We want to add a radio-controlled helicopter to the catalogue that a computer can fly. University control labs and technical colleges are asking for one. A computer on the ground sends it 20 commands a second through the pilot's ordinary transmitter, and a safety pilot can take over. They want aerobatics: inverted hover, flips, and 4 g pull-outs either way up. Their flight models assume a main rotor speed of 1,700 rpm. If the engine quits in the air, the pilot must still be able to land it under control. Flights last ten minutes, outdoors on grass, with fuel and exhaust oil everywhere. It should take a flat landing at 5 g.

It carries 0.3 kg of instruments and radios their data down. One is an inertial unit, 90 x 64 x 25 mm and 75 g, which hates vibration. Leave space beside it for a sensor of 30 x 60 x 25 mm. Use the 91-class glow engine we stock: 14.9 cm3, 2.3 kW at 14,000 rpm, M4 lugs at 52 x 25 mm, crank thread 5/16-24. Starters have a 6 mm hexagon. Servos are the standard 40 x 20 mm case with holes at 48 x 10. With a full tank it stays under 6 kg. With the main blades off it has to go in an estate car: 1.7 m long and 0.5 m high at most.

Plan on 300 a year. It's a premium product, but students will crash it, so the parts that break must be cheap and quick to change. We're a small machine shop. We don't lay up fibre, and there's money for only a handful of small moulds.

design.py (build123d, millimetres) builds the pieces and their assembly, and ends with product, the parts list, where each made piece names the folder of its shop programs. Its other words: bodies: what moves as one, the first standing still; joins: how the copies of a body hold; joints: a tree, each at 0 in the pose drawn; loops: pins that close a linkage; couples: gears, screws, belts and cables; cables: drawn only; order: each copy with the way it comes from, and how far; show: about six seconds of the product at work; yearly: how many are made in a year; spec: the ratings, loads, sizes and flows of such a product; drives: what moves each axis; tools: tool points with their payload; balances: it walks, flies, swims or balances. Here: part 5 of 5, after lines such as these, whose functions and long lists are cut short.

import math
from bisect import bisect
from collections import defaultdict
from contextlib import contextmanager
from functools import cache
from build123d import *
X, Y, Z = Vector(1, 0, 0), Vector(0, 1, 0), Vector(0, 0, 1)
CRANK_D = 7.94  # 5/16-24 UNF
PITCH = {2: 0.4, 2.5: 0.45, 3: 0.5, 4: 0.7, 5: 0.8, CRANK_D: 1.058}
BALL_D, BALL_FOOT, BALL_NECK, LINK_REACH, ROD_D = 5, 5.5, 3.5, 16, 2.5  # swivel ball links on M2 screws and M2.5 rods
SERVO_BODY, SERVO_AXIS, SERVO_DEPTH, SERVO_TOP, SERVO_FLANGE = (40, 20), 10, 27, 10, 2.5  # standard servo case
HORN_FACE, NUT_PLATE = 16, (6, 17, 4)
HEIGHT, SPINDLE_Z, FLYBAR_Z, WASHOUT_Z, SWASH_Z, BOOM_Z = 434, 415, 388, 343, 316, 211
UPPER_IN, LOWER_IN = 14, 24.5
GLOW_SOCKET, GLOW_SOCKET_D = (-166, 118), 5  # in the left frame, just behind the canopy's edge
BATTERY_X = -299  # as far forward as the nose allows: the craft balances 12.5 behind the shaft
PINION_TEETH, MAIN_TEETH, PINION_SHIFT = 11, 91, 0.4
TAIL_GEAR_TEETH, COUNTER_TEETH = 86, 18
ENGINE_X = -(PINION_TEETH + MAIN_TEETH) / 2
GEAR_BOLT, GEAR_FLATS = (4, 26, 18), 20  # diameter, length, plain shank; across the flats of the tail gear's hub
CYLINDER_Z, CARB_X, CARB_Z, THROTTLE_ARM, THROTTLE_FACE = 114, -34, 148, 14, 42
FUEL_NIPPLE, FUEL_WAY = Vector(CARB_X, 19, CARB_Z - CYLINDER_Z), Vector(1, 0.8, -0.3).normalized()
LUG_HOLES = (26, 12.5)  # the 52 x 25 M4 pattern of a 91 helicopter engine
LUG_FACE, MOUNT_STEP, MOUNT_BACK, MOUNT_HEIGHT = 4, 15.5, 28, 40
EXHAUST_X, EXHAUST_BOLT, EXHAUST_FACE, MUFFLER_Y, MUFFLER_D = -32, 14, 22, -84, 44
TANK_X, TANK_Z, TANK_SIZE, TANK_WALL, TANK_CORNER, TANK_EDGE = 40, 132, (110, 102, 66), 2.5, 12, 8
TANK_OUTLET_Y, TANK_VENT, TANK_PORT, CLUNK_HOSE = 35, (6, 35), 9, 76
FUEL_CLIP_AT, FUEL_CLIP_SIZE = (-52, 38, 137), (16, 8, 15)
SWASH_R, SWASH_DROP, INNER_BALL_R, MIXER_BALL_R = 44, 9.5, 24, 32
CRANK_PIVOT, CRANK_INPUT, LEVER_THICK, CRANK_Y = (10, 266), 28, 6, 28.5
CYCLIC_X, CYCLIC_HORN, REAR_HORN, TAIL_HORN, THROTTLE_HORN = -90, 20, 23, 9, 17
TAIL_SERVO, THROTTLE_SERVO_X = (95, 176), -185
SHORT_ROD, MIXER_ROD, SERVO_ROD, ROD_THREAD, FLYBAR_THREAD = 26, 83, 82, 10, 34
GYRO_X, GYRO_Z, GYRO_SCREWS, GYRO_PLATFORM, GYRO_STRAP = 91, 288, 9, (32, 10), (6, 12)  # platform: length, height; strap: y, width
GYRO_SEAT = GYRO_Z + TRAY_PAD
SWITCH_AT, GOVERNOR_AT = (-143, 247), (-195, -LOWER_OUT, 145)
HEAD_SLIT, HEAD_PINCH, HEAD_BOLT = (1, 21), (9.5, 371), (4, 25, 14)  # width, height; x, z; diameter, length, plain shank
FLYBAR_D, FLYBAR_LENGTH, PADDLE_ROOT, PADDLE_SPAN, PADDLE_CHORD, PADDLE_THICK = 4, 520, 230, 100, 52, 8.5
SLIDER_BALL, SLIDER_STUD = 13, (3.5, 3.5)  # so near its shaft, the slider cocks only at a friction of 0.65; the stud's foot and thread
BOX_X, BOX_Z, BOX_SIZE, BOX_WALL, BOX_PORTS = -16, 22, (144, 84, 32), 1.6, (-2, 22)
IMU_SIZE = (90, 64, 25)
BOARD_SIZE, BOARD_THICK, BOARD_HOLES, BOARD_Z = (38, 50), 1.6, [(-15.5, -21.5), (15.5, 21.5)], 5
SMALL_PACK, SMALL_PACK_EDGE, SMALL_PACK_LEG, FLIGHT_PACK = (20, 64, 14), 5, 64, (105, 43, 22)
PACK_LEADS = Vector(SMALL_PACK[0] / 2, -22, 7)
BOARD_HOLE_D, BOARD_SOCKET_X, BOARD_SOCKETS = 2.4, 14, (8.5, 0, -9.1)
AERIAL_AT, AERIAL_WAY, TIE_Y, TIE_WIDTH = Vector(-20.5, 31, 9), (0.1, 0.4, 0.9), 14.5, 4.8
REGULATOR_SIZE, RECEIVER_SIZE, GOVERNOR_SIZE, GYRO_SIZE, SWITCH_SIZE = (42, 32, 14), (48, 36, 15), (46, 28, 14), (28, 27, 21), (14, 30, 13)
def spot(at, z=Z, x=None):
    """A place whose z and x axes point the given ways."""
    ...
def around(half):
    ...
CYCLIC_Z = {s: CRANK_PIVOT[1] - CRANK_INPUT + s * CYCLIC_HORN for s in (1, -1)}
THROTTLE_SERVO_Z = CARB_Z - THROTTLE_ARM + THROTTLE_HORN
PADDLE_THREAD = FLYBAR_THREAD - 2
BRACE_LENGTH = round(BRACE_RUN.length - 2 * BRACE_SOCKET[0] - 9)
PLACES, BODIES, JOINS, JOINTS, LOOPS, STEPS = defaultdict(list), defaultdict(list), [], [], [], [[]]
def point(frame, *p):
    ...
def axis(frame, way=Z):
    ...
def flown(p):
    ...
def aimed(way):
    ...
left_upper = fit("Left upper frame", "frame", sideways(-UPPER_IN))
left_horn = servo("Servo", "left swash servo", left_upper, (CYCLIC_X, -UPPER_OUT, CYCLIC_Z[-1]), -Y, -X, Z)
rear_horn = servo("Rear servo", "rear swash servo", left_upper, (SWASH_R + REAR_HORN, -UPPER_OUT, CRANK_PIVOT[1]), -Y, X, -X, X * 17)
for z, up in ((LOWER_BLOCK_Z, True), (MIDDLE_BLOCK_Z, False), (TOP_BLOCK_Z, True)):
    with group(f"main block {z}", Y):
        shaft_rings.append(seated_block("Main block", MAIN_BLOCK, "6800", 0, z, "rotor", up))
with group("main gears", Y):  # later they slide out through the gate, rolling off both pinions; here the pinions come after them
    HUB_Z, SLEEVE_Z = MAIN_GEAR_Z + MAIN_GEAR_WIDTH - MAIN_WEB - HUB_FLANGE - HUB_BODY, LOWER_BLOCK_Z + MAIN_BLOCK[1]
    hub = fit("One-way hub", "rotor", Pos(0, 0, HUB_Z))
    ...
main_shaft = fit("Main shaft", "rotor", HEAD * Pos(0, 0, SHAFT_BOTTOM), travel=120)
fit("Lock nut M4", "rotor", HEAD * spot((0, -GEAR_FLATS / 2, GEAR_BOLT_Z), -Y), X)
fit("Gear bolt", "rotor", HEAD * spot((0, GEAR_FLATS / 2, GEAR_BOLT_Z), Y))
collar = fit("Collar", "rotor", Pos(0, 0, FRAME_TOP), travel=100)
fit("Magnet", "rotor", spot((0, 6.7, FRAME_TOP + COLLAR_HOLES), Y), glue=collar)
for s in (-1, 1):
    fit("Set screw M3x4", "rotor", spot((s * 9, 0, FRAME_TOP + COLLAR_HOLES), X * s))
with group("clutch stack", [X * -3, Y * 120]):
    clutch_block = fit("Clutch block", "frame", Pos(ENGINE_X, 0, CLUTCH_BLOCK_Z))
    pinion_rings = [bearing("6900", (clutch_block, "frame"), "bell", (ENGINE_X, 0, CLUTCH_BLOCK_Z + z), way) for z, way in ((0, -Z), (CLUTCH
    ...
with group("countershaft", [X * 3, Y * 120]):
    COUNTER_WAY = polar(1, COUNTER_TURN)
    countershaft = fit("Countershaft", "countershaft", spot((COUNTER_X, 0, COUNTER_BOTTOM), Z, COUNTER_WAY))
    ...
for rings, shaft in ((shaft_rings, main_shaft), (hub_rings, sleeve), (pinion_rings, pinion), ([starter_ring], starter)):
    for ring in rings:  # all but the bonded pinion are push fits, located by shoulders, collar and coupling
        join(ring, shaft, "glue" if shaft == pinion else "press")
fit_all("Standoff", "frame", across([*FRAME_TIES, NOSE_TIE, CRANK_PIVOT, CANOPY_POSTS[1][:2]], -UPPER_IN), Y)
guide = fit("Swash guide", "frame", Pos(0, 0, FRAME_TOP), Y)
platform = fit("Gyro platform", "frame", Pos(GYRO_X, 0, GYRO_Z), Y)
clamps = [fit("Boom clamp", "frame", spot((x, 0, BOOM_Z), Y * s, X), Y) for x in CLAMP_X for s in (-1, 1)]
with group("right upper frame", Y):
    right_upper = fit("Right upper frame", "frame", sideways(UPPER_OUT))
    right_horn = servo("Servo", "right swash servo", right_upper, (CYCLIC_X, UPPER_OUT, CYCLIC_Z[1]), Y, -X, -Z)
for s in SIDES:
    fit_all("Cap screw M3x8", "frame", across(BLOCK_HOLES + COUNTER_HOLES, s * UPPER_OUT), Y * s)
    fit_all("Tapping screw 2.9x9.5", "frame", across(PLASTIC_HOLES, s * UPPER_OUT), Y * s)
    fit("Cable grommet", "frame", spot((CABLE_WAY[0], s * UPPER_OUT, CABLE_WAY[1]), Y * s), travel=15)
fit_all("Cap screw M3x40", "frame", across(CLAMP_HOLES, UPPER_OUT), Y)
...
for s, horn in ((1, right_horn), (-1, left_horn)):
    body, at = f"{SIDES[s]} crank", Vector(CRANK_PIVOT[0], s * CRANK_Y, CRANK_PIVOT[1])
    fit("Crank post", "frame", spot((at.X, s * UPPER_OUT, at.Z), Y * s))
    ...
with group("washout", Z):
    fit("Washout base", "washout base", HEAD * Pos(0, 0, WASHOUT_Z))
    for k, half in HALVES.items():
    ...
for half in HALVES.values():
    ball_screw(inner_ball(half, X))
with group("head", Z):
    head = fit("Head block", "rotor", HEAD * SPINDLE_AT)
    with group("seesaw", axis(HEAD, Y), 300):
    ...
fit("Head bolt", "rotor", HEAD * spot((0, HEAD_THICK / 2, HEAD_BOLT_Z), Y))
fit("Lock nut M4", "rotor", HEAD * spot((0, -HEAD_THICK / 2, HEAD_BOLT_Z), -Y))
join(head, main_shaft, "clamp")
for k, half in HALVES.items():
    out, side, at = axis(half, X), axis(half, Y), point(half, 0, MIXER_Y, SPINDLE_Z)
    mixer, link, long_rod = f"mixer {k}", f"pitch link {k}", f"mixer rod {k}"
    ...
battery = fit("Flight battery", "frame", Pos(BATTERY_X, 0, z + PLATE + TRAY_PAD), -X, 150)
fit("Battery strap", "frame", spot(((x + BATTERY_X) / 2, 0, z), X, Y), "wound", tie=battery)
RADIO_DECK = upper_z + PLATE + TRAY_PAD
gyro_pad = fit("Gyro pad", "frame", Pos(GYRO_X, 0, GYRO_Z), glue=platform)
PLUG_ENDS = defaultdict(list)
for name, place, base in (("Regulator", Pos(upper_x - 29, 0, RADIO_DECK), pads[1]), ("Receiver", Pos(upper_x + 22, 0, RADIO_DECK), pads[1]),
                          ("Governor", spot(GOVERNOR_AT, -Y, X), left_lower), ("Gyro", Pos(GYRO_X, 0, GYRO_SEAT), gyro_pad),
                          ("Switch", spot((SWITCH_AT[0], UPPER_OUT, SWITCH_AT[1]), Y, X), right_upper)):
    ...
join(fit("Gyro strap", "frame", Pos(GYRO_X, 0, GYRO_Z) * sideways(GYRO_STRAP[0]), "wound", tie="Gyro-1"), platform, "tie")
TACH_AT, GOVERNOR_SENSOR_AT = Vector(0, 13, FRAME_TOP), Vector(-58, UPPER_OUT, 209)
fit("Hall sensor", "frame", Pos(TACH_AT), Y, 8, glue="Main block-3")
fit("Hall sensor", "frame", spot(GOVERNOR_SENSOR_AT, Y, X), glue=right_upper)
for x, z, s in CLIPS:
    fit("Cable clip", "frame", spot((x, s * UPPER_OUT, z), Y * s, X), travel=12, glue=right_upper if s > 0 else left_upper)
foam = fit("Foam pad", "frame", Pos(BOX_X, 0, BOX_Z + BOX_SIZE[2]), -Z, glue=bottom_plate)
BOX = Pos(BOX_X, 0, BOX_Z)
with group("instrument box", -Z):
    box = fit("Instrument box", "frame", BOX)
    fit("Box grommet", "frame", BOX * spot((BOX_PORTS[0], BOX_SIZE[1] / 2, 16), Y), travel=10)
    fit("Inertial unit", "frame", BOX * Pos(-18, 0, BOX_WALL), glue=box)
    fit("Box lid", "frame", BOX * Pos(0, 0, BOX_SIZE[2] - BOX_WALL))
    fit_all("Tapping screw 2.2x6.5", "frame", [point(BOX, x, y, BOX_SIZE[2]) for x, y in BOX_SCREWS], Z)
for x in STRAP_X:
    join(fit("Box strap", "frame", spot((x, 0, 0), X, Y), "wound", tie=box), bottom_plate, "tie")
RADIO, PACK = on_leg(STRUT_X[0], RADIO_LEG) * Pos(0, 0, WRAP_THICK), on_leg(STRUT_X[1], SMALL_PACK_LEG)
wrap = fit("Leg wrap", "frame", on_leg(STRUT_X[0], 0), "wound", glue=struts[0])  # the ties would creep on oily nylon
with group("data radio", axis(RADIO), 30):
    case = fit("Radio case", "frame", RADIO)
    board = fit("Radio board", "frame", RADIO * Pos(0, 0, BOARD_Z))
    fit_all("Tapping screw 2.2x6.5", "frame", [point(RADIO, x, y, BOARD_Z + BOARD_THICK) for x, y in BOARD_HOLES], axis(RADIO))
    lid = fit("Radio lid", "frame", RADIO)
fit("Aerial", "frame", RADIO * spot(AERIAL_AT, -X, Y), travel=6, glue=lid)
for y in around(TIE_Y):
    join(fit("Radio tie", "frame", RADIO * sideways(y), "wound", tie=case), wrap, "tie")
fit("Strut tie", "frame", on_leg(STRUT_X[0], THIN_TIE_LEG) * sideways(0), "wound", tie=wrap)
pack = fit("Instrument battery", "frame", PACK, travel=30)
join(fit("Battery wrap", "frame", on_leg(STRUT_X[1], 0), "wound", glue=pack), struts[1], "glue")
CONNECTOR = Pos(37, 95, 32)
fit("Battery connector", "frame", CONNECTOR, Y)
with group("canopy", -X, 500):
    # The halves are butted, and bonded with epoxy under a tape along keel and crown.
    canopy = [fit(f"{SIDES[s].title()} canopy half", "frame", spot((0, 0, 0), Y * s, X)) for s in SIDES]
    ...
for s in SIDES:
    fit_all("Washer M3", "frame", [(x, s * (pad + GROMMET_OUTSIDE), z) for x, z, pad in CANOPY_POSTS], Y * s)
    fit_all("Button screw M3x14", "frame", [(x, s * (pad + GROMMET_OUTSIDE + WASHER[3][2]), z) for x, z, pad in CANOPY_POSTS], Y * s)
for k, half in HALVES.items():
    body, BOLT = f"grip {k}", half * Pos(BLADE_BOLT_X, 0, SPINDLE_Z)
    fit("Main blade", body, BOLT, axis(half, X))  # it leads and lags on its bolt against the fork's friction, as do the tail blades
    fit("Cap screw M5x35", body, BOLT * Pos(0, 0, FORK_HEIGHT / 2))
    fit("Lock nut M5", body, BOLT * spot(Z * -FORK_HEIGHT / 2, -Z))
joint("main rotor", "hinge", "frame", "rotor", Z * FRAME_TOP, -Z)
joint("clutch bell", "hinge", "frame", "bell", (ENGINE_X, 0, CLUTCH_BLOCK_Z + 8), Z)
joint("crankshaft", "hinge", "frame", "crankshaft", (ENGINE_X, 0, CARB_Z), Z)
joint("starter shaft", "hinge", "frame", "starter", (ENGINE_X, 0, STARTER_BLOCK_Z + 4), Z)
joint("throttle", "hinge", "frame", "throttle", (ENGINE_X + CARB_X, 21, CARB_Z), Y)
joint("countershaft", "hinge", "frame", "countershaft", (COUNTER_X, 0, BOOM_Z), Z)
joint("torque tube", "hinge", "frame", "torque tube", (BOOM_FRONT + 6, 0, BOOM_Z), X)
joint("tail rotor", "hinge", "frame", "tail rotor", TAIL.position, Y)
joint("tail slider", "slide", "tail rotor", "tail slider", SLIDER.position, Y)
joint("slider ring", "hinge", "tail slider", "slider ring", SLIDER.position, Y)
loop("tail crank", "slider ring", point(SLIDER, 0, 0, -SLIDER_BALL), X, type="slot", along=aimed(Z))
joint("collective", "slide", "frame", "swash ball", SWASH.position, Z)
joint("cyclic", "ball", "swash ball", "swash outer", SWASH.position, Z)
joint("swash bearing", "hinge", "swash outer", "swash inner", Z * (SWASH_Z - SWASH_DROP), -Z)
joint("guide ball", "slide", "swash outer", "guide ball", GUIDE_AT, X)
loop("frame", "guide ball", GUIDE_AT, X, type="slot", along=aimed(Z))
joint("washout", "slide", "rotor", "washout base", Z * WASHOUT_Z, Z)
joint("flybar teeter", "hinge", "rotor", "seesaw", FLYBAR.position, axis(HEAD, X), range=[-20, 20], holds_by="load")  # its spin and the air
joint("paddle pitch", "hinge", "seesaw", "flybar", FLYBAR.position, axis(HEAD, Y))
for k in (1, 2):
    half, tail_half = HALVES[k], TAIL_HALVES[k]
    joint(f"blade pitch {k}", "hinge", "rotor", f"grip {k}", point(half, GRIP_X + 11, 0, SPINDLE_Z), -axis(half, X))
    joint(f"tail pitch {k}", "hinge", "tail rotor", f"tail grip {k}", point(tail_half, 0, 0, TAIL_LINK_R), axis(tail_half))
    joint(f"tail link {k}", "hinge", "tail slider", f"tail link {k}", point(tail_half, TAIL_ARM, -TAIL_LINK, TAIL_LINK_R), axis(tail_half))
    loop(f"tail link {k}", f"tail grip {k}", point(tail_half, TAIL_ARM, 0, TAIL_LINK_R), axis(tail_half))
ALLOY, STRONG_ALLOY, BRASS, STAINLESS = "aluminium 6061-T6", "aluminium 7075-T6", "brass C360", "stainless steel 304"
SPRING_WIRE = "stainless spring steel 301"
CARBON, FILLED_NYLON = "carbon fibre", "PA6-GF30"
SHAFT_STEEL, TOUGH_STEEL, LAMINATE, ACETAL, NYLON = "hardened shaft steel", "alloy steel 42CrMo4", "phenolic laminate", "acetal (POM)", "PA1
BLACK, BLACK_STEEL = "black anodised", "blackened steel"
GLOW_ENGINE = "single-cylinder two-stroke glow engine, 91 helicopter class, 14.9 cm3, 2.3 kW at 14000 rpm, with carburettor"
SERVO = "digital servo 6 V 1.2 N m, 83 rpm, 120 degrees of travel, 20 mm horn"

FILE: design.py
REAR_SERVO = "digital servo 6 V 1.2 N m, 83 rpm, 120 degrees of travel, 23 mm horn"
RUDDER_SERVO = "digital tail servo 6 V 0.35 N m, 167 rpm, 120 degrees of travel, 9 mm horn"
THROTTLE_SERVO = "servo 6 V 0.4 N m, 67 rpm, 120 degrees of travel, 17 mm horn"
GLASS_TAPE = "woven glass tape 20 mm, cut from the roll"
BALL_LINK = "swivel ball link M2.5 with 5 mm ball"
SWASH_BEARING = "self-lubricating spherical bearing igubal KGLM-10, 10x19x9, sliding bore E10 (10.025 to 10.083)"
MAIN_RATIO, TAIL_RATIO = MAIN_TEETH / PINION_TEETH, TAIL_GEAR_TEETH / COUNTER_TEETH


def made(folder, material, finish, **more):
    return {"folder": folder, "material": material, "finish": finish, **more}


def bought(name, finish="steel", **more):
    return {"bought": name, "finish": finish, **more}


def thread(male, d, start, end):
    return {"male": male, "d": d, "pitch": PITCH[d], "from": list(start), "to": list(end)}


def rod_threads(d, length, threaded):
    return [thread(True, d, (0, 0, 0), Z * threaded), thread(True, d, Z * length, Z * (length - threaded))]


def servo_drive(name, piece, number, torque, speed):
    return {"joint": name, "by": [f"{piece}-{number}", f"{piece} horn-{number}"], "rated": round(torque / 2, 2), "peak": torque, "speed": speed}


def swash(right, left, rear):
    return {"right swash servo": right, "left swash servo": left, "rear swash servo": rear}


def flying(second, servos, throttle=20, tail=0, teeter=0):
    move = {"main rotor": 180 * second, **servos, "throttle servo": throttle, "tail servo": tail, "flybar teeter": teeter}
    return {"move": move, "seconds": 1, "steady": True}


def lead(d, finish, start, *between, end):
    """A cable or hose from one place to another; the z of each place points out along it."""
    points = [start.position, *map(Vector, between), end.position]
    ways = [axis(start), *((b - a).normalized() + (c - b).normalized() for a, b, c in zip(points, points[1:], points[2:])), -axis(end)]
    return {"d": d, "finish": finish, "through": [["frame", flown(p), aimed(way.normalized())] for p, way in zip(points, ways)]}


def pair(d, start, *between, end, apart):
    """A red and a black lead side by side."""
    return [lead(d, finish, Pos(shift) * start, *(shift + p for p in between), end=Pos(shift) * end)
            for finish, shift in (("red rubber", apart * d * 0.55), ("black rubber", apart * d * -0.55))]


def signal(start, *between, end):
    return lead(2.2, "black rubber", start, *between, end=end)


def board_socket(y):
    return RADIO * spot((BOARD_SOCKET_X + 2, y, BOARD_Z + BOARD_THICK + 2.4), X)


TO_GOVERNOR, TO_REAR_SERVO, TO_GYRO, TO_LEFT_SERVO, TO_RIGHT_SERVO, FROM_REGULATOR = PLUG_ENDS["Receiver"]
SERVO_END = CYCLIC_X - SERVO_AXIS - SERVO_BODY[0] / 2
TURN_CORNERS = [(11, 13.5), (0, 16), (-11, 13.5), (-12, 0), (-10.3, -15.3), (0, -16.5), (10.3, -15.3), (12, 0)]
SPARE_TURN = [point(PACK, x, PACK_LEADS.Y + 3 * k, z) for k, (x, z) in enumerate(TURN_CORNERS + TURN_CORNERS[:2])]  # the leads' slack is wound round the bundle
CABLES = [
    *pair(2.2, spot((BATTERY_X + FLIGHT_PACK[0] / 2, -12, 150), X), (-195, -10, 160), (-179, -4, 190), (-166, 1, 207), (-154, 13, 213), (-145, 22, 216),
          end=PLUG_ENDS["Switch"][0], apart=X),
    *pair(2.2, spot((SWITCH_AT[0] - SWITCH_SIZE[0] / 2, 23, 245), -X), (-200, 23, 242), (-245, 13, 236), end=PLUG_ENDS["Regulator"][0], apart=Y),
    *pair(2, spot((-254, -6, RADIO_DECK + REGULATOR_SIZE[2]), Z), (-240, 0, 226), (-211, 11, 230), end=FROM_REGULATOR, apart=X),
    signal(TO_RIGHT_SERVO, (-187, 5, 238), (-160, 0, 254), end=spot((SERVO_END, -5, CYCLIC_Z[1]), -X)),
    signal(TO_LEFT_SERVO, (-189, 1.5, 229), (-160, 4, 228), end=spot((SERVO_END, 5, CYCLIC_Z[-1]), -X)),
    signal(TO_REAR_SERVO, (-188, -9, 227), (-165, -8, 219), (-153, -15, 218), (-145, -22, 227), (-128, -21, 260), (-104, -20, 272.7), (-82, -20, 272.7), (-50, -20, 272.7), (15, -21, 275), (42, -37, 267),
           end=spot((SWASH_R + REAR_HORN - SERVO_AXIS, -40, CRANK_PIVOT[1]), -X)),
    signal(TO_GYRO, (-188, -4, 227), (-165, -4, 218), (-152, -14, 215), (-140, -23.5, 227), (-129, -23.5, 261), (-104, -20, 275.3), (-82, -20, 275.3), (-50, -20, 275.3), (15, -21, 278), (52, -20, 295),
           end=spot((GYRO_X - GYRO_SIZE[0] / 2, -6, GYRO_SEAT + 10), -X)),
    signal(PLUG_ENDS["Gyro"][0], (122, -16, 292), (124, -24, 250), (123, -36, 195), end=spot((TAIL_SERVO[0] + SERVO_AXIS, -45, TAIL_SERVO[1]), X)),
    signal(TO_GOVERNOR, (-201, -22, 228), (-207, -33, 205), end=spot(Vector(GOVERNOR_AT) + (-16, -7, GOVERNOR_SIZE[1] / 2), Z)),
    signal(PLUG_ENDS["Governor"][0], (-212, -37, 178), (-236, -33, 171), (-244, -18, 169), (-232, -2, 172), (-217, 5, 172),
           end=spot((THROTTLE_SERVO_X - 24, 6, THROTTLE_SERVO_Z + SERVO_BODY[1] / 2), Z)),
    signal(PLUG_ENDS["Governor"][1], (-172, -29, 196), (-156, -20, 209), (-150, 0, 211), (-150, 16, 212), (-137, 23, 209), (-100, 19.5, 209.7), end=spot(GOVERNOR_SENSOR_AT + (-4.5, 2, 0), -X)),
    signal(spot(TACH_AT + (0, 2.5, 2), Y), (-8, 22, 281), (-24, 21, 274), (-54, 20, 274), (-67, 21, 258), (-72, 21, 228), (-90, 20, 212.5), (-106, 20, 212.3), (-121, 32, 195),
           (-122, 34, 150), (-112, 36, 100), (-96, 56, 78), (-88, 79, 59), end=board_socket(BOARD_SOCKETS[2])),
    lead(1.1, "dark grey rubber", RADIO * spot(AERIAL_AT + X * 3, X), point(RADIO, -6.5, 27.5, 11), point(RADIO, -5, 20, 13), end=RADIO * spot((-5, 16, BOARD_Z + BOARD_THICK + 3), Z)),  # aerial
    lead(2.6, "dark grey rubber", BOX * spot((BOX_PORTS[0], IMU_SIZE[1] / 2, 16), Y), (BOX_X + BOX_PORTS[0], 43, 38), (-20, 54, 38), (-36, 72, 41), (-80, 91, 47), end=board_socket(BOARD_SOCKETS[1])),
    *pair(1.6, PACK * spot(PACK_LEADS, X + Z), *SPARE_TURN, (68, 98, 43), end=CONNECTOR * spot((11, 0, 2), X), apart=axis(PACK, Y)),
    *pair(1.6, CONNECTOR * spot((-11, 0, 2), -X), (5, 96, 37), (-41, 97, 35), (-80, 99, 41), end=board_socket(BOARD_SOCKETS[0]), apart=Y),
    lead(1.8, "red rubber", GLOW * spot(Z * -7, -Z), (-172, -9, 117), (-168, -1, 115), end=GLOW_CAP * Pos(0, 0, 13)),  # glow plug
    lead(1.8, "black rubber", GLOW * spot((4.5, 0, 1), X), (-152, -32, 124), (-120, -33, 138), (-84, -33, 138.5), (-70, -30, 135),
         end=ENGINE * spot((-LUG_FACE - 4, -LUG_HOLES[0], LUG_HOLES[1]), -X)),  # its return, under a screw of the crankcase
    lead(5, "#9aa3b5 rubber", spot(TANK_FRONT - X * 5, -X), *(point(FUEL_CLIP, X * s * FUEL_CLIP_SIZE[0] / 2) for s in (1, -1)),
         end=ENGINE * spot(FUEL_NIPPLE + FUEL_WAY * 11, FUEL_WAY)),  # fuel
    lead(5, "#9aa3b5 rubber", spot((*TANK_VENT, TANK_Z + TANK_SIZE[2] / 2 + 3), Z), (6, 39, 185), (13, 56, 202), (21, 67, 177), (-1, 66, 136), (-33, 66, 113), (-73, 58, 104),
         (-97, 28, 99), (-100, 0, 85), (-99, -27, 97), (-88, -50, 84), (-64, -78, 64), end=spot((ENGINE_X + 10, MUFFLER_Y, CYLINDER_Z - MUFFLER_D / 2 - 3), -Z)),  # exhaust pressure
]

product = {
    "name": "Autonomous aerobatic helicopter",
    "yearly": 300,
    "pieces": {
        "Left upper frame": made("left_upper_frame", STRONG_ALLOY, BLACK),
        "Nut plate": made("nut_plate", ALLOY, "aluminium"),
        "Main block": made("main_block", ALLOY, BLACK),
        "One-way hub": made("one_way_hub", STRONG_ALLOY, "aluminium"),
        "Sleeve": made("sleeve", "bearing steel 100Cr6", "steel"),
        "Main gear": made("main_gear", "case-hardening steel 16MnCr5", "steel"),
        "Hub spacer": made("hub_spacer", ALLOY, "aluminium"),
        "Tail gear": made("tail_gear", ACETAL, "black plastic"),
        "Main shaft": made("main_shaft", SHAFT_STEEL, "steel"),
        "Collar": made("collar", ALLOY, BLACK),
        "Clutch block": made("clutch_block", ALLOY, BLACK),
        "Clutch bell": made("clutch_bell", ALLOY, "aluminium"),
        "Clutch liner": made("clutch_liner", LAMINATE, "brown plastic"),
        "Pinion": made("pinion", "case-hardening steel 16MnCr5", "steel"),
        "Starter shaft": made("starter_shaft", "bearing steel 100Cr6", "steel"),
        "Small block": made("small_block", ALLOY, BLACK),
        "Starter coupling": made("starter_coupling", TOUGH_STEEL, "steel"),
        "Countershaft": made("countershaft", TOUGH_STEEL, "steel"),
        "Gear cover": made("gear_cover", NYLON, "black plastic"),
        "Standoff": made("standoff", ALLOY, BLACK, threads=[thread(False, 3, (0, 0, 0), Z * 9.5), thread(False, 3, Z * 2 * UPPER_IN, Z * (2 * UPPER_IN - 9.5))]),
        "Swash guide": made("swash_guide", NYLON, "black plastic"),
        "Gyro platform": made("gyro_platform", NYLON, "black plastic"),
        "Boom clamp": made("boom_clamp", NYLON, "black plastic"),
        "Right upper frame": made("right_upper_frame", STRONG_ALLOY, BLACK),
        "Engine mount": made("engine_mount", ALLOY, "aluminium"),
        "Fan shroud": made("fan_shroud", NYLON, "black plastic"),
        "Fan hub": made("fan_hub", ALLOY, "aluminium"),
        "Fan": made("fan", FILLED_NYLON, "black plastic"),
        "Shroud lid": made("shroud_lid", NYLON, "black plastic"),
        "Clutch": made("clutch", TOUGH_STEEL, "steel"),
        "Frame spacer": made("frame_spacer", ALLOY, BLACK),
        "Left lower frame": made("left_lower_frame", STRONG_ALLOY, BLACK),
        "Front post": made("front_post", ALLOY, BLACK),
        "Tank": made("tank", "HDPE", "#e2905f plastic"),
        "Cross bar": made("cross_bar", ALLOY, BLACK),
        "Right lower frame": made("right_lower_frame", STRONG_ALLOY, BLACK),
        "Rear post": made("rear_post", ALLOY, BLACK),
        "Servo rod": made("servo_rod", STAINLESS, "blackened steel", threads=rod_threads(ROD_D, SERVO_ROD, ROD_THREAD)),
        "Tray": made("tray", LAMINATE, "#2b2d2f plastic"),
        "Tray pad": made("tray_pad", "foam", "black plastic"),
        "Bottom plate": made("bottom_plate", LAMINATE, "#2b2d2f plastic"),
        "Strut": made("strut", "PA6", "white plastic"),
        "Skid": made("skid", "aluminium 6061-T4", "white paint"),
        "Torque tube": made("torque_tube", ALLOY, "aluminium"),
        "Tube plug": made("tube_plug", ALLOY, "aluminium"),
        "Bearing carrier": made("bearing_carrier", ACETAL, "black plastic"),
        "Boom plug": made("boom_plug", ALLOY, BLACK),
        "Drive cup": made("drive_cup", TOUGH_STEEL, "steel"),
        "Rod guide": made("rod_guide", NYLON, "#3a3d42 plastic"),
        "Brace clamp": made("brace_clamp", NYLON, "black plastic"),
        "Stabiliser": made("stabiliser", STRONG_ALLOY, BLACK),
        "Brace end": made("brace_end", NYLON, "black plastic"),
        "Tail pushrod": made("tail_pushrod", ALLOY, BLACK),
        "Short rod": made("short_rod", STAINLESS, "blackened steel", threads=rod_threads(ROD_D, SHORT_ROD, ROD_THREAD)),
        "Tail case": made("tail_case", FILLED_NYLON, "black plastic"),
        "Right tail plate": made("right_tail_plate", ALLOY, BLACK),
        "Tail shaft": made("tail_shaft", SHAFT_STEEL, "steel"),
        "Slider ring": made("slider_ring", ALLOY, BLACK),
        "Slider bush": made("slider_bush", BRASS, "brass"),
        "Pitch yoke": made("pitch_yoke", ALLOY, BLACK),
        "Tail crank": made("tail_crank", ALLOY, BLACK),
        "Tail spacer": made("tail_spacer", ALLOY, "aluminium"),
        "Fin": made("fin", STRONG_ALLOY, BLACK),
        "Left tail plate": made("left_tail_plate", ALLOY, BLACK),
        "Tail hub": made("tail_hub", TOUGH_STEEL, "steel"),
        "Tail grip": made("tail_grip", STRONG_ALLOY, BLACK),
        "Tail link": made("tail_link", ACETAL, "black plastic"),
        "Swash outer": made("swash_outer", STRONG_ALLOY, BLACK),
        "Swash inner": made("swash_inner", STRONG_ALLOY, BLACK),
        "Crank post": made("crank_post", ALLOY, BLACK),
        "Bell crank": made("bell_crank", ALLOY, BLACK),
        "Washout base": made("washout_base", STRONG_ALLOY, BLACK),
        "Washout arm": made("washout_arm", STRONG_ALLOY, BLACK),
        "Radius bush": made("radius_bush", BRASS, "brass"),
        "Radius arm": made("radius_arm", ACETAL, "black plastic"),
        "Head block": made("head_block", STRONG_ALLOY, BLACK),
        "Seesaw": made("seesaw", STRONG_ALLOY, BLACK),
        "Flybar": made("flybar", SPRING_WIRE, "steel", threads=rod_threads(FLYBAR_D, FLYBAR_LENGTH, FLYBAR_THREAD)),
        "Flybar arm": made("flybar_arm", STRONG_ALLOY, BLACK),
        "Paddle": made("paddle", FILLED_NYLON, "#3a3d42 plastic", threads=[thread(False, FLYBAR_D, (0, 0, 0), X * PADDLE_THREAD)]),
        "Mixer": made("mixer", STRONG_ALLOY, BLACK),
        "Lever spacer": made("lever_spacer", BRASS, "brass"),
        "Damper": made("damper", "rubber NBR", "black rubber"),
        "Spindle": made("spindle", SHAFT_STEEL, "steel"),
        "Spindle spacer": made("spindle_spacer", BRASS, "brass"),
        "Grip": made("grip", STRONG_ALLOY, BLACK),
        "Pitch arm": made("pitch_arm", STRONG_ALLOY, BLACK),
        "Head button": made("head_button", ALLOY, BLACK),
        "Mixer rod": made("mixer_rod", STAINLESS, "blackened steel", threads=rod_threads(ROD_D, MIXER_ROD, ROD_THREAD)),
        "Foam pad": made("foam_pad", "foam", "#b59a55 plastic"),
        "Instrument box": made("instrument_box", NYLON, "#5c5c5c plastic"),
        "Box lid": made("box_lid", NYLON, "#5c5c5c plastic"),
        "Radio case": made("radio_case", NYLON, "black plastic"),
        "Radio board": made("radio_board", "FR4", "green plastic"),
        "Radio lid": made("radio_lid", NYLON, "black plastic"),
        "Right canopy half": made("right_canopy_half", "PETG", "#b8222c paint"),
        "Left canopy half": made("left_canopy_half", "PETG", "#b8222c paint"),
        "Servo": bought(SERVO, "black plastic", grams=52),
        "Servo horn": bought(SERVO, BLACK, grams=4, threads=[thread(False, 2, (CYCLIC_HORN, 0, HORN_FACE), (CYCLIC_HORN, 0, HORN_FACE - 4))]),
        "Servo grommet": bought("servo mounting grommet", "black rubber", material="rubber NBR"),
        "Servo eyelet": bought("flanged servo eyelet for M3", "brass", material="brass"),
        "Cap screw M3x8": bought("ISO4762 M3x8", BLACK_STEEL),
        "Rear servo": bought(REAR_SERVO, "black plastic", grams=52),
        "Rear servo horn": bought(REAR_SERVO, BLACK, grams=4, threads=[thread(False, 2, (REAR_HORN, 0, HORN_FACE), (REAR_HORN, 0, HORN_FACE - 4))]),
        "Bearing 6800 outer": bought("BEARING 6800"),
        "Bearing 6800 inner": bought("BEARING 6800"),
        "One-way bearing": bought("drawn-cup roller clutch HF1416, 14x20x16, 17 N m", material="steel", grams=13),
        "Bearing 6801 outer": bought("BEARING 6801"),
        "Bearing 6801 inner": bought("BEARING 6801"),
        "Bearing 6702 outer": bought("ball bearing 6702ZZ 15x21x4", material="steel"),
        "Bearing 6702 inner": bought("ball bearing 6702ZZ 15x21x4", material="steel"),
        "Gear bolt": bought("shanked main shaft bolt M4x26, class 12.9, 18 mm plain", BLACK_STEEL, material="steel", threads=[thread(True, GEAR_BOLT[0], Z * -GEAR_BOLT[1], Z * -GEAR_BOLT[2])]),
        "Magnet": bought("MAGNET 4x2"),
        "Set screw M3x4": bought("ISO4026 M3x4", BLACK_STEEL),
        "Bearing 6900 outer": bought("BEARING 6900"),
        "Bearing 6900 inner": bought("BEARING 6900"),
        "Bearing 688 outer": bought("BEARING 688"),
        "Bearing 688 inner": bought("BEARING 688"),
        "Bearing 685 outer": bought("BEARING 685"),
        "Bearing 685 inner": bought("BEARING 685"),
        "Set screw M4x4": bought("ISO4026 M4x4", BLACK_STEEL),
        "Mitre gear": bought("case-hardened steel mitre gear, module 1.25, 16 teeth, bore 5 H7, hub drilled for a 2 mm pin", material="case-hardening steel 16MnCr5"),
        "Spring pin 2x12": bought("spring pin ISO 8752 2x12", BLACK_STEEL, material="spring steel"),
        "Tapping screw 2.9x9.5": bought("TAPPING 2.9x9.5", BLACK_STEEL),
        "Cable grommet": bought("cable grommet for a 17 mm hole", "black rubber", material="rubber"),
        "Cap screw M3x40": bought("ISO4762 M3x40"),
        "Lock nut M3": bought("ISO10511 M3", BLACK_STEEL),
        "Engine": bought(GLOW_ENGINE, "aluminium", grams=540),
        "Crankshaft": bought(GLOW_ENGINE, "steel", grams=58, threads=[thread(True, CRANK_D, Z * 71, Z * 61)]),
        "Throttle arm": bought(GLOW_ENGINE, BLACK, grams=8, threads=[thread(False, 2, (THROTTLE_ARM, 0, THROTTLE_FACE), (THROTTLE_ARM, 0, THROTTLE_FACE - 4))]),
        "Cap screw M4x18": bought("ISO4762 M4x18", BLACK_STEEL),
        "Button screw M3x8": bought("ISO7380 M3x8", BLACK_STEEL),
        "Crank nut": bought("hexagon nut 5/16-24 UNF", material="steel", threads=[thread(False, CRANK_D, (0, 0, 0), Z * 6.7)]),
        "Glow cap": bought("push-on glow plug cap with its lead", "black rubber", material="silicone", grams=2),
        "Glow socket": bought("remote glow socket for a 1.5 V igniter, 5 A, M5", "brass", grams=3, threads=[thread(True, GLOW_SOCKET_D, Z * -7, (0, 0, 0))]),
        "Glow socket nut": bought("ISO4035 M5"),
        "Tapping screw 2.2x6.5": bought("TAPPING 2.2x6.5", BLACK_STEEL),
        "Starter one-way bearing": bought("drawn-cup roller clutch HF0612, 6x10x12", material="steel", grams=3),
        "Cap screw M3x12": bought("ISO4762 M3x12", BLACK_STEEL),
        "Tank edging": bought("rubber edging for 1.5 mm sheet, cut to length", "black rubber", material="rubber NBR"),
        "Tail servo": bought(RUDDER_SERVO, "black plastic", grams=52),
        "Tail servo horn": bought(RUDDER_SERVO, BLACK, grams=4, threads=[thread(False, 2, (TAIL_HORN, 0, HORN_FACE), (TAIL_HORN, 0, HORN_FACE - 4))]),
        "Ball link": bought(BALL_LINK, "black plastic", material="PA6", threads=[thread(False, ROD_D, X * LINK_REACH, X * 6.5)]),
        "Link ball": bought(BALL_LINK, material="steel"),
        "Cap screw M2x14": bought("ISO4762 M2x14", BLACK_STEEL),
        "Tank outlet": bought("tank grommet with hose nipple", "black rubber", material="silicone", grams=2),
        "Clunk hose": bought("silicone fuel hose", "clear", material="silicone"),
        "Clunk": bought("fuel clunk with sintered filter", "brass", grams=6),
        "Throttle servo": bought(THROTTLE_SERVO, "black plastic", grams=41),
        "Throttle servo horn": bought(THROTTLE_SERVO, BLACK, grams=4, threads=[thread(False, 2, (THROTTLE_HORN, 0, HORN_FACE), (THROTTLE_HORN, 0, HORN_FACE - 4))]),
        "Cap screw M3x20": bought("ISO4762 M3x20", BLACK_STEEL),
        "Cap screw M4x10": bought("ISO4762 M4x10", BLACK_STEEL),
        "Stud M3x16": bought("ROD M3x16"),
        "Tank vent": bought("tank grommet with vent nipple", "black rubber", material="silicone", grams=2),
        "Muffler": bought("muffler, 91 helicopter size, with pressure nipple", "aluminium", grams=210, threads=[thread(False, 3, (EXHAUST_X, -EXHAUST_FACE, z), (EXHAUST_X, -EXHAUST_FACE - 12, z)) for z in around(EXHAUST_BOLT)]),
        "Fuel clip": bought("shut-off clip for 5 mm fuel hose", "orange plastic", material="PA6"),
        "Cap screw M3x50": bought("ISO4762 M3x50", BLACK_STEEL),
        "Insert M3x4": bought("INSERT M3x4", "brass"),
        "Washer M3": bought("ISO7089 M3"),
        "Cap screw M3x16": bought("ISO4762 M3x16", BLACK_STEEL),
        "Set screw M3x6": bought("ISO4026 M3x6", BLACK_STEEL),
        "Skid cap": bought("tube plug for 10x1", "dark grey plastic", material="HDPE"),
        "Boom": bought("roll-wrapped carbon tail boom 22 x 21 x 842, ends drilled", "#1e2126 plastic", material=CARBON, grams=45),
        "Brace": bought(f"pultruded carbon tube 6 x 4, {BRACE_LENGTH} long", "#1e2126 plastic", material=CARBON, grams=14),
        "O-ring": bought("ORING 17.5x2", "black rubber"),
        "Bearing MR148 outer": bought("ball bearing MR148ZZ 8x14x4", material="steel"),
        "Bearing MR148 inner": bought("ball bearing MR148ZZ 8x14x4", material="steel"),
        "Set screw M3x5": bought("ISO4026 M3x5", BLACK_STEEL),
        "Insert M3x6": bought("INSERT M3x6", "brass"),
        "Bearing MR117 outer": bought("ball bearing MR117ZZ 7x11x3", material="steel"),
        "Bearing MR117 inner": bought("ball bearing MR117ZZ 7x11x3", material="steel"),
        "Ball stud": bought("short ball stud 5 mm, M3", material="steel", threads=[thread(True, 3, Z * SLIDER_STUD[0], Z * sum(SLIDER_STUD))]),
        "Shim 3x4.5": bought("shim washer 3x4.5x0.5", material="steel"),
        "Bearing 683 outer": bought("BEARING 683"),
        "Bearing 683 inner": bought("BEARING 683"),
        "Cap screw M3x18": bought("ISO4762 M3x18", BLACK_STEEL),
        "Cap screw M3x45": bought("ISO4762 M3x45", BLACK_STEEL),
        "Cap screw M3x30": bought("ISO4762 M3x30", BLACK_STEEL),
        "Bearing 684 outer": bought("BEARING 684"),
        "Bearing 684 inner": bought("BEARING 684"),
        "Tail thrust spacer": bought("shim washer 6.5x9x0.5", material="steel"),
        "Tail thrust cage": bought("thrust ball bearing F4-9M, 4x9x4", material="steel", grams=0.7),
        "Tail thrust race": bought("thrust ball bearing F4-9M, 4x9x4", material="steel", grams=0.4),
        "Washer M2.5": bought("ISO7089 M2.5"),
        "Cap screw M2.5x6": bought("ISO4762 M2.5x6", BLACK_STEEL),
        "Tail blade": bought("carbon tail rotor blade 105 mm, 5 mm root bushed for M3, from a matched pair for 11000 rpm", "#3a3d42 plastic", material=CARBON, grams=6.5),
        "Pin 2.5x8": bought("ISO2338 2.5x8"),
        "Bearing 6705 outer": bought("ball bearing 6705ZZ 25x32x4", material="steel"),
        "Bearing 6705 inner": bought("ball bearing 6705ZZ 25x32x4", material="steel"),
        "Swash race": bought(SWASH_BEARING, "black plastic", material="PA6-GF30", grams=0.8),
        "Swash ball": bought(SWASH_BEARING, "yellow plastic", material="PA6", grams=0.9),
        "Pin 3x24": bought("ISO2338 3x24"),
        "Guide ball": bought("pivot ball 6 mm, bore 3", material="steel"),
        "Cap screw M3x25": bought("ISO4762 M3x25", BLACK_STEEL),
        "Stud M2.5x12": bought("ROD M2.5x12"),
        "Button screw M3x20": bought("ISO7380 M3x20", BLACK_STEEL),
        "Pin 2x30": bought("hardened dowel pin ISO 8734 2x30", material="bearing steel 100Cr6"),
        "Shim 4x5.8": bought("shim washer 4x5.8x0.5", material="steel"),
        "Paddle film": bought("self-adhesive covering film 100 mm, cut from the roll", "#3a3d42 plastic", material="PVC", flexible=True),
        "Thrust spacer": bought("shim washer 12x16x0.5", material="steel"),
        "Thrust cage": bought("thrust ball bearing F8-16M, 8x16x5", material="steel", grams=2.6),
        "Thrust race": bought("thrust ball bearing F8-16M, 8x16x5", material="steel", grams=1.4),
        "Spindle washer": bought("thick washer DIN 7349 for M5, 5.3x15x2", material="steel"),
        "Cap screw M5x12": bought("ISO4762 M5x12", BLACK_STEEL),
        "Cap screw M3x10": bought("ISO4762 M3x10", BLACK_STEEL),
        "Head bolt": bought("shanked rotor head bolt M4x25, class 12.9, 14 mm plain", BLACK_STEEL, material="steel", threads=[thread(True, HEAD_BOLT[0], Z * -HEAD_BOLT[1], Z * -HEAD_BOLT[2])]),
        "Lock nut M4": bought("ISO10511 M4", BLACK_STEEL),
        "Double link": bought("double swivel ball link, 28 mm, eyes at right angles, 5 mm balls", "black plastic", material="PA6"),
        "Double link ball": bought("double swivel ball link, 28 mm, eyes at right angles, 5 mm balls", material="steel"),
        "Flight battery": bought("lithium polymer pack 2S 7.4 V 4000 mAh with protection board and thermistor", "blue plastic", grams=200),
        "Battery strap": bought("hook-and-loop strap 20 mm", "black plastic", material="fabric", grams=3),
        "Regulator": bought("voltage regulator 7.4 V to 6 V 10 A with fuse", "black plastic", grams=34),
        "Power plug": bought("keyed power plug XT30, 2 poles, 15 A", "yellow plastic", material="PA6"),
        "Receiver": bought("9-channel radio receiver 6 V with failsafe", "black plastic", grams=18),
        "Servo plug": bought("keyed servo plug, 3 poles, 3 A", "black plastic", material="PA6"),
        "Governor": bought("rotor speed governor, controller module 6 V", "black plastic", grams=30),
        "Gyro": bought("heading-hold yaw gyro, controller module 6 V", "light grey plastic", grams=27),
        "Gyro pad": bought("self-adhesive foam pad for a gyro, 3 mm", "#8a7f66 plastic", material="foam"),
        "Gyro strap": bought("hook-and-loop strap 12 mm", "black plastic", material="fabric", grams=1),
        "Switch": bought("slide switch 10 A in a case", "black plastic", grams=12),
        "Hall sensor": bought("Hall speed sensor, potted, 3 to 6 V", "black plastic", grams=1),
        "Cable clip": bought("self-adhesive cable clip", "black plastic", material="PA6"),
        "Box grommet": bought("strain-relief grommet for a 7 mm hole", "black rubber", material="rubber"),
        "Inertial unit": bought("inertial unit 3DM-GX1, 9 axes, 5.2 to 12 V 65 mA", "black plastic", grams=75),
        "Box strap": bought("hook-and-loop strap 20 mm, long", "black plastic", material="fabric", grams=5),
        "Aerial": bought("whip aerial 2.4 GHz", "black plastic", grams=4),
        "Instrument battery": bought("lithium polymer pack 2S 7.4 V 600 mAh with protection board and thermistor", "black plastic", grams=38),
        "Radio tie": bought("cable tie 4.8 x 200", "black plastic", material="PA6", grams=1),
        "Leg wrap": bought("self-adhesive cloth tape 19 mm, 0.6 m from the roll", "black rubber", material="fabric", grams=2),
        "Battery wrap": bought("self-adhesive cloth tape 19 mm, 0.8 m from the roll", "black rubber", material="fabric", grams=3),
        "Strut tie": bought("cable tie 2.5 x 100", "white plastic", material="PA6"),
        "Battery connector": bought("in-line plug and socket JST RCY, 2 poles, 3 A", "red plastic", material="PA6"),
        "Keel tape": bought(GLASS_TAPE, "#c9c6b4 plastic", material="fabric", grams=2),
        "Crown tape": bought(GLASS_TAPE, "#c9c6b4 plastic", material="fabric", grams=3),
        "Grommet": bought("canopy grommet for a 7 mm hole", "black rubber", material="rubber"),
        "Button screw M3x14": bought("ISO7380 M3x14"),
        "Main blade": bought("carbon main rotor blade 700 mm, symmetric, 14 mm root bushed for M5, from a matched pair for 2100 rpm", "#1e2126 plastic", material=CARBON, grams=190),
        "Cap screw M5x35": bought("ISO4762 M5x35", BLACK_STEEL),
        "Lock nut M5": bought("ISO7040 M5", BLACK_STEEL),
    },

    # The main gear and its hub count as "rotor"; in autorotation the rotor overruns them on the roller clutch
    "bodies": dict(BODIES),
    # Every screw and stud in metal is threadlocked, and the nylon ball links grip their rods' threads; neither is listed
    "joins": JOINS,
    "joints": JOINTS,
    "loops": LOOPS,
    "couples": [
        {"follows": "clutch bell", "drive": "main rotor", "ratio": MAIN_RATIO, "between": [pinion, main_gear]},
        {"follows": "crankshaft", "drive": "clutch bell", "ratio": 1, "between": [clutch, liner], "friction": True},
        {"follows": "countershaft", "drive": "main rotor", "ratio": TAIL_RATIO, "between": [countershaft, tail_gear]},
        {"follows": "torque tube", "drive": "countershaft", "ratio": 1, "between": [tube_mitres[0], counter_mitre]},
        {"follows": "tail rotor", "drive": "torque tube", "ratio": 1, "between": [tail_mitre, tube_mitres[1]]},
    ],
    "drives": [
        # The engine drives the crankshaft; its 1.6 N m are given at the rotor, after clutch and gears
        {"joint": "main rotor", "by": [engine, crank], "rated": 12.5, "peak": 13.2, "speed": 1700 * 6},
        servo_drive("left swash servo", "Servo", 1, 1.2, 500),
        servo_drive("right swash servo", "Servo", 2, 1.2, 500),
        servo_drive("throttle servo", "Throttle servo", 1, 0.4, 400),
        servo_drive("rear swash servo", "Rear servo", 1, 1.2, 500),
        servo_drive("tail servo", "Tail servo", 1, 0.35, 1000),
    ],
    "tools": [{"on": "Instrument box-1", "at": flown(BOX.position), "payload_kg": 0.3}],
    "balances": True,  # it flies; upright it stands on its skids, and tips only beyond 27 degrees
    # Flight rail: 2S pack, 7.4 V, 10 A peak > XT30 > switch > XT30 > fused regulator, 6 V 10 A > XT30 > receiver.
    #   Receiver > three swash servos (2.5 A peak each); > gyro > tail servo (1.5 A); > governor > throttle servo (1 A) and its Hall sensor at the clutch bell.
    # Instrument rail: 2S pack, 7.4 V, 0.2 A > in-line plug > radio board with its 750 mA fuse > inertial unit (65 mA); 3.3 V on the board > radio module and the rotor's Hall sensor.
    # Glow circuit, for starting only: the igniter, 1.5 V 4 A > socket in the left frame > glow plug > crankcase > return lead > socket.
    # Stop: throttle cut on the transmitter, and the receiver's failsafe, shut the carburettor; the clutch then opens. No wire crosses a joint.
    "cables": CABLES,
    "order": STEPS[0],
    "show": [
        flying(1, swash(-25, -25, -25), throttle=25, tail=-41),
        flying(2, swash(-41, -12, -26), throttle=30, tail=29),
        flying(3, swash(25, 25, 25), throttle=30, tail=-20),
        flying(4, swash(18, 18, 44), throttle=30, teeter=8),
        flying(5, swash(-15, 15, 0), teeter=-8),
        flying(6, swash(0, 0, 0), throttle=0),
    ],
    "spec": {
        "grams": 4890,
        "volts": 7.4,
        "hot": {engine: 110, "Muffler-1": 150},  # methanol and castor oil run cool
        "flows": [{"of": "methanol fuel", "bar": 0.2, "in": flown((*TANK_VENT, TANK_Z + TANK_SIZE[2] / 2 + 6)), "out": flown(TANK_FRONT - X * 8), "bore": 2}],
        # Both rotors' thrust at full pitch. The blades' pull, 2.6 kN each at 1700 rpm, goes from grip to grip through the spindle and doesn't reach the frame.
        "loads": [{"on": head, "newtons": 290, "way": aimed(Z), "at": flown(Z * SPINDLE_Z)},
                  {"on": tail_hub, "newtons": 45, "way": aimed(Y), "at": flown(TAIL_HALVES[1].position)}],
    },
}
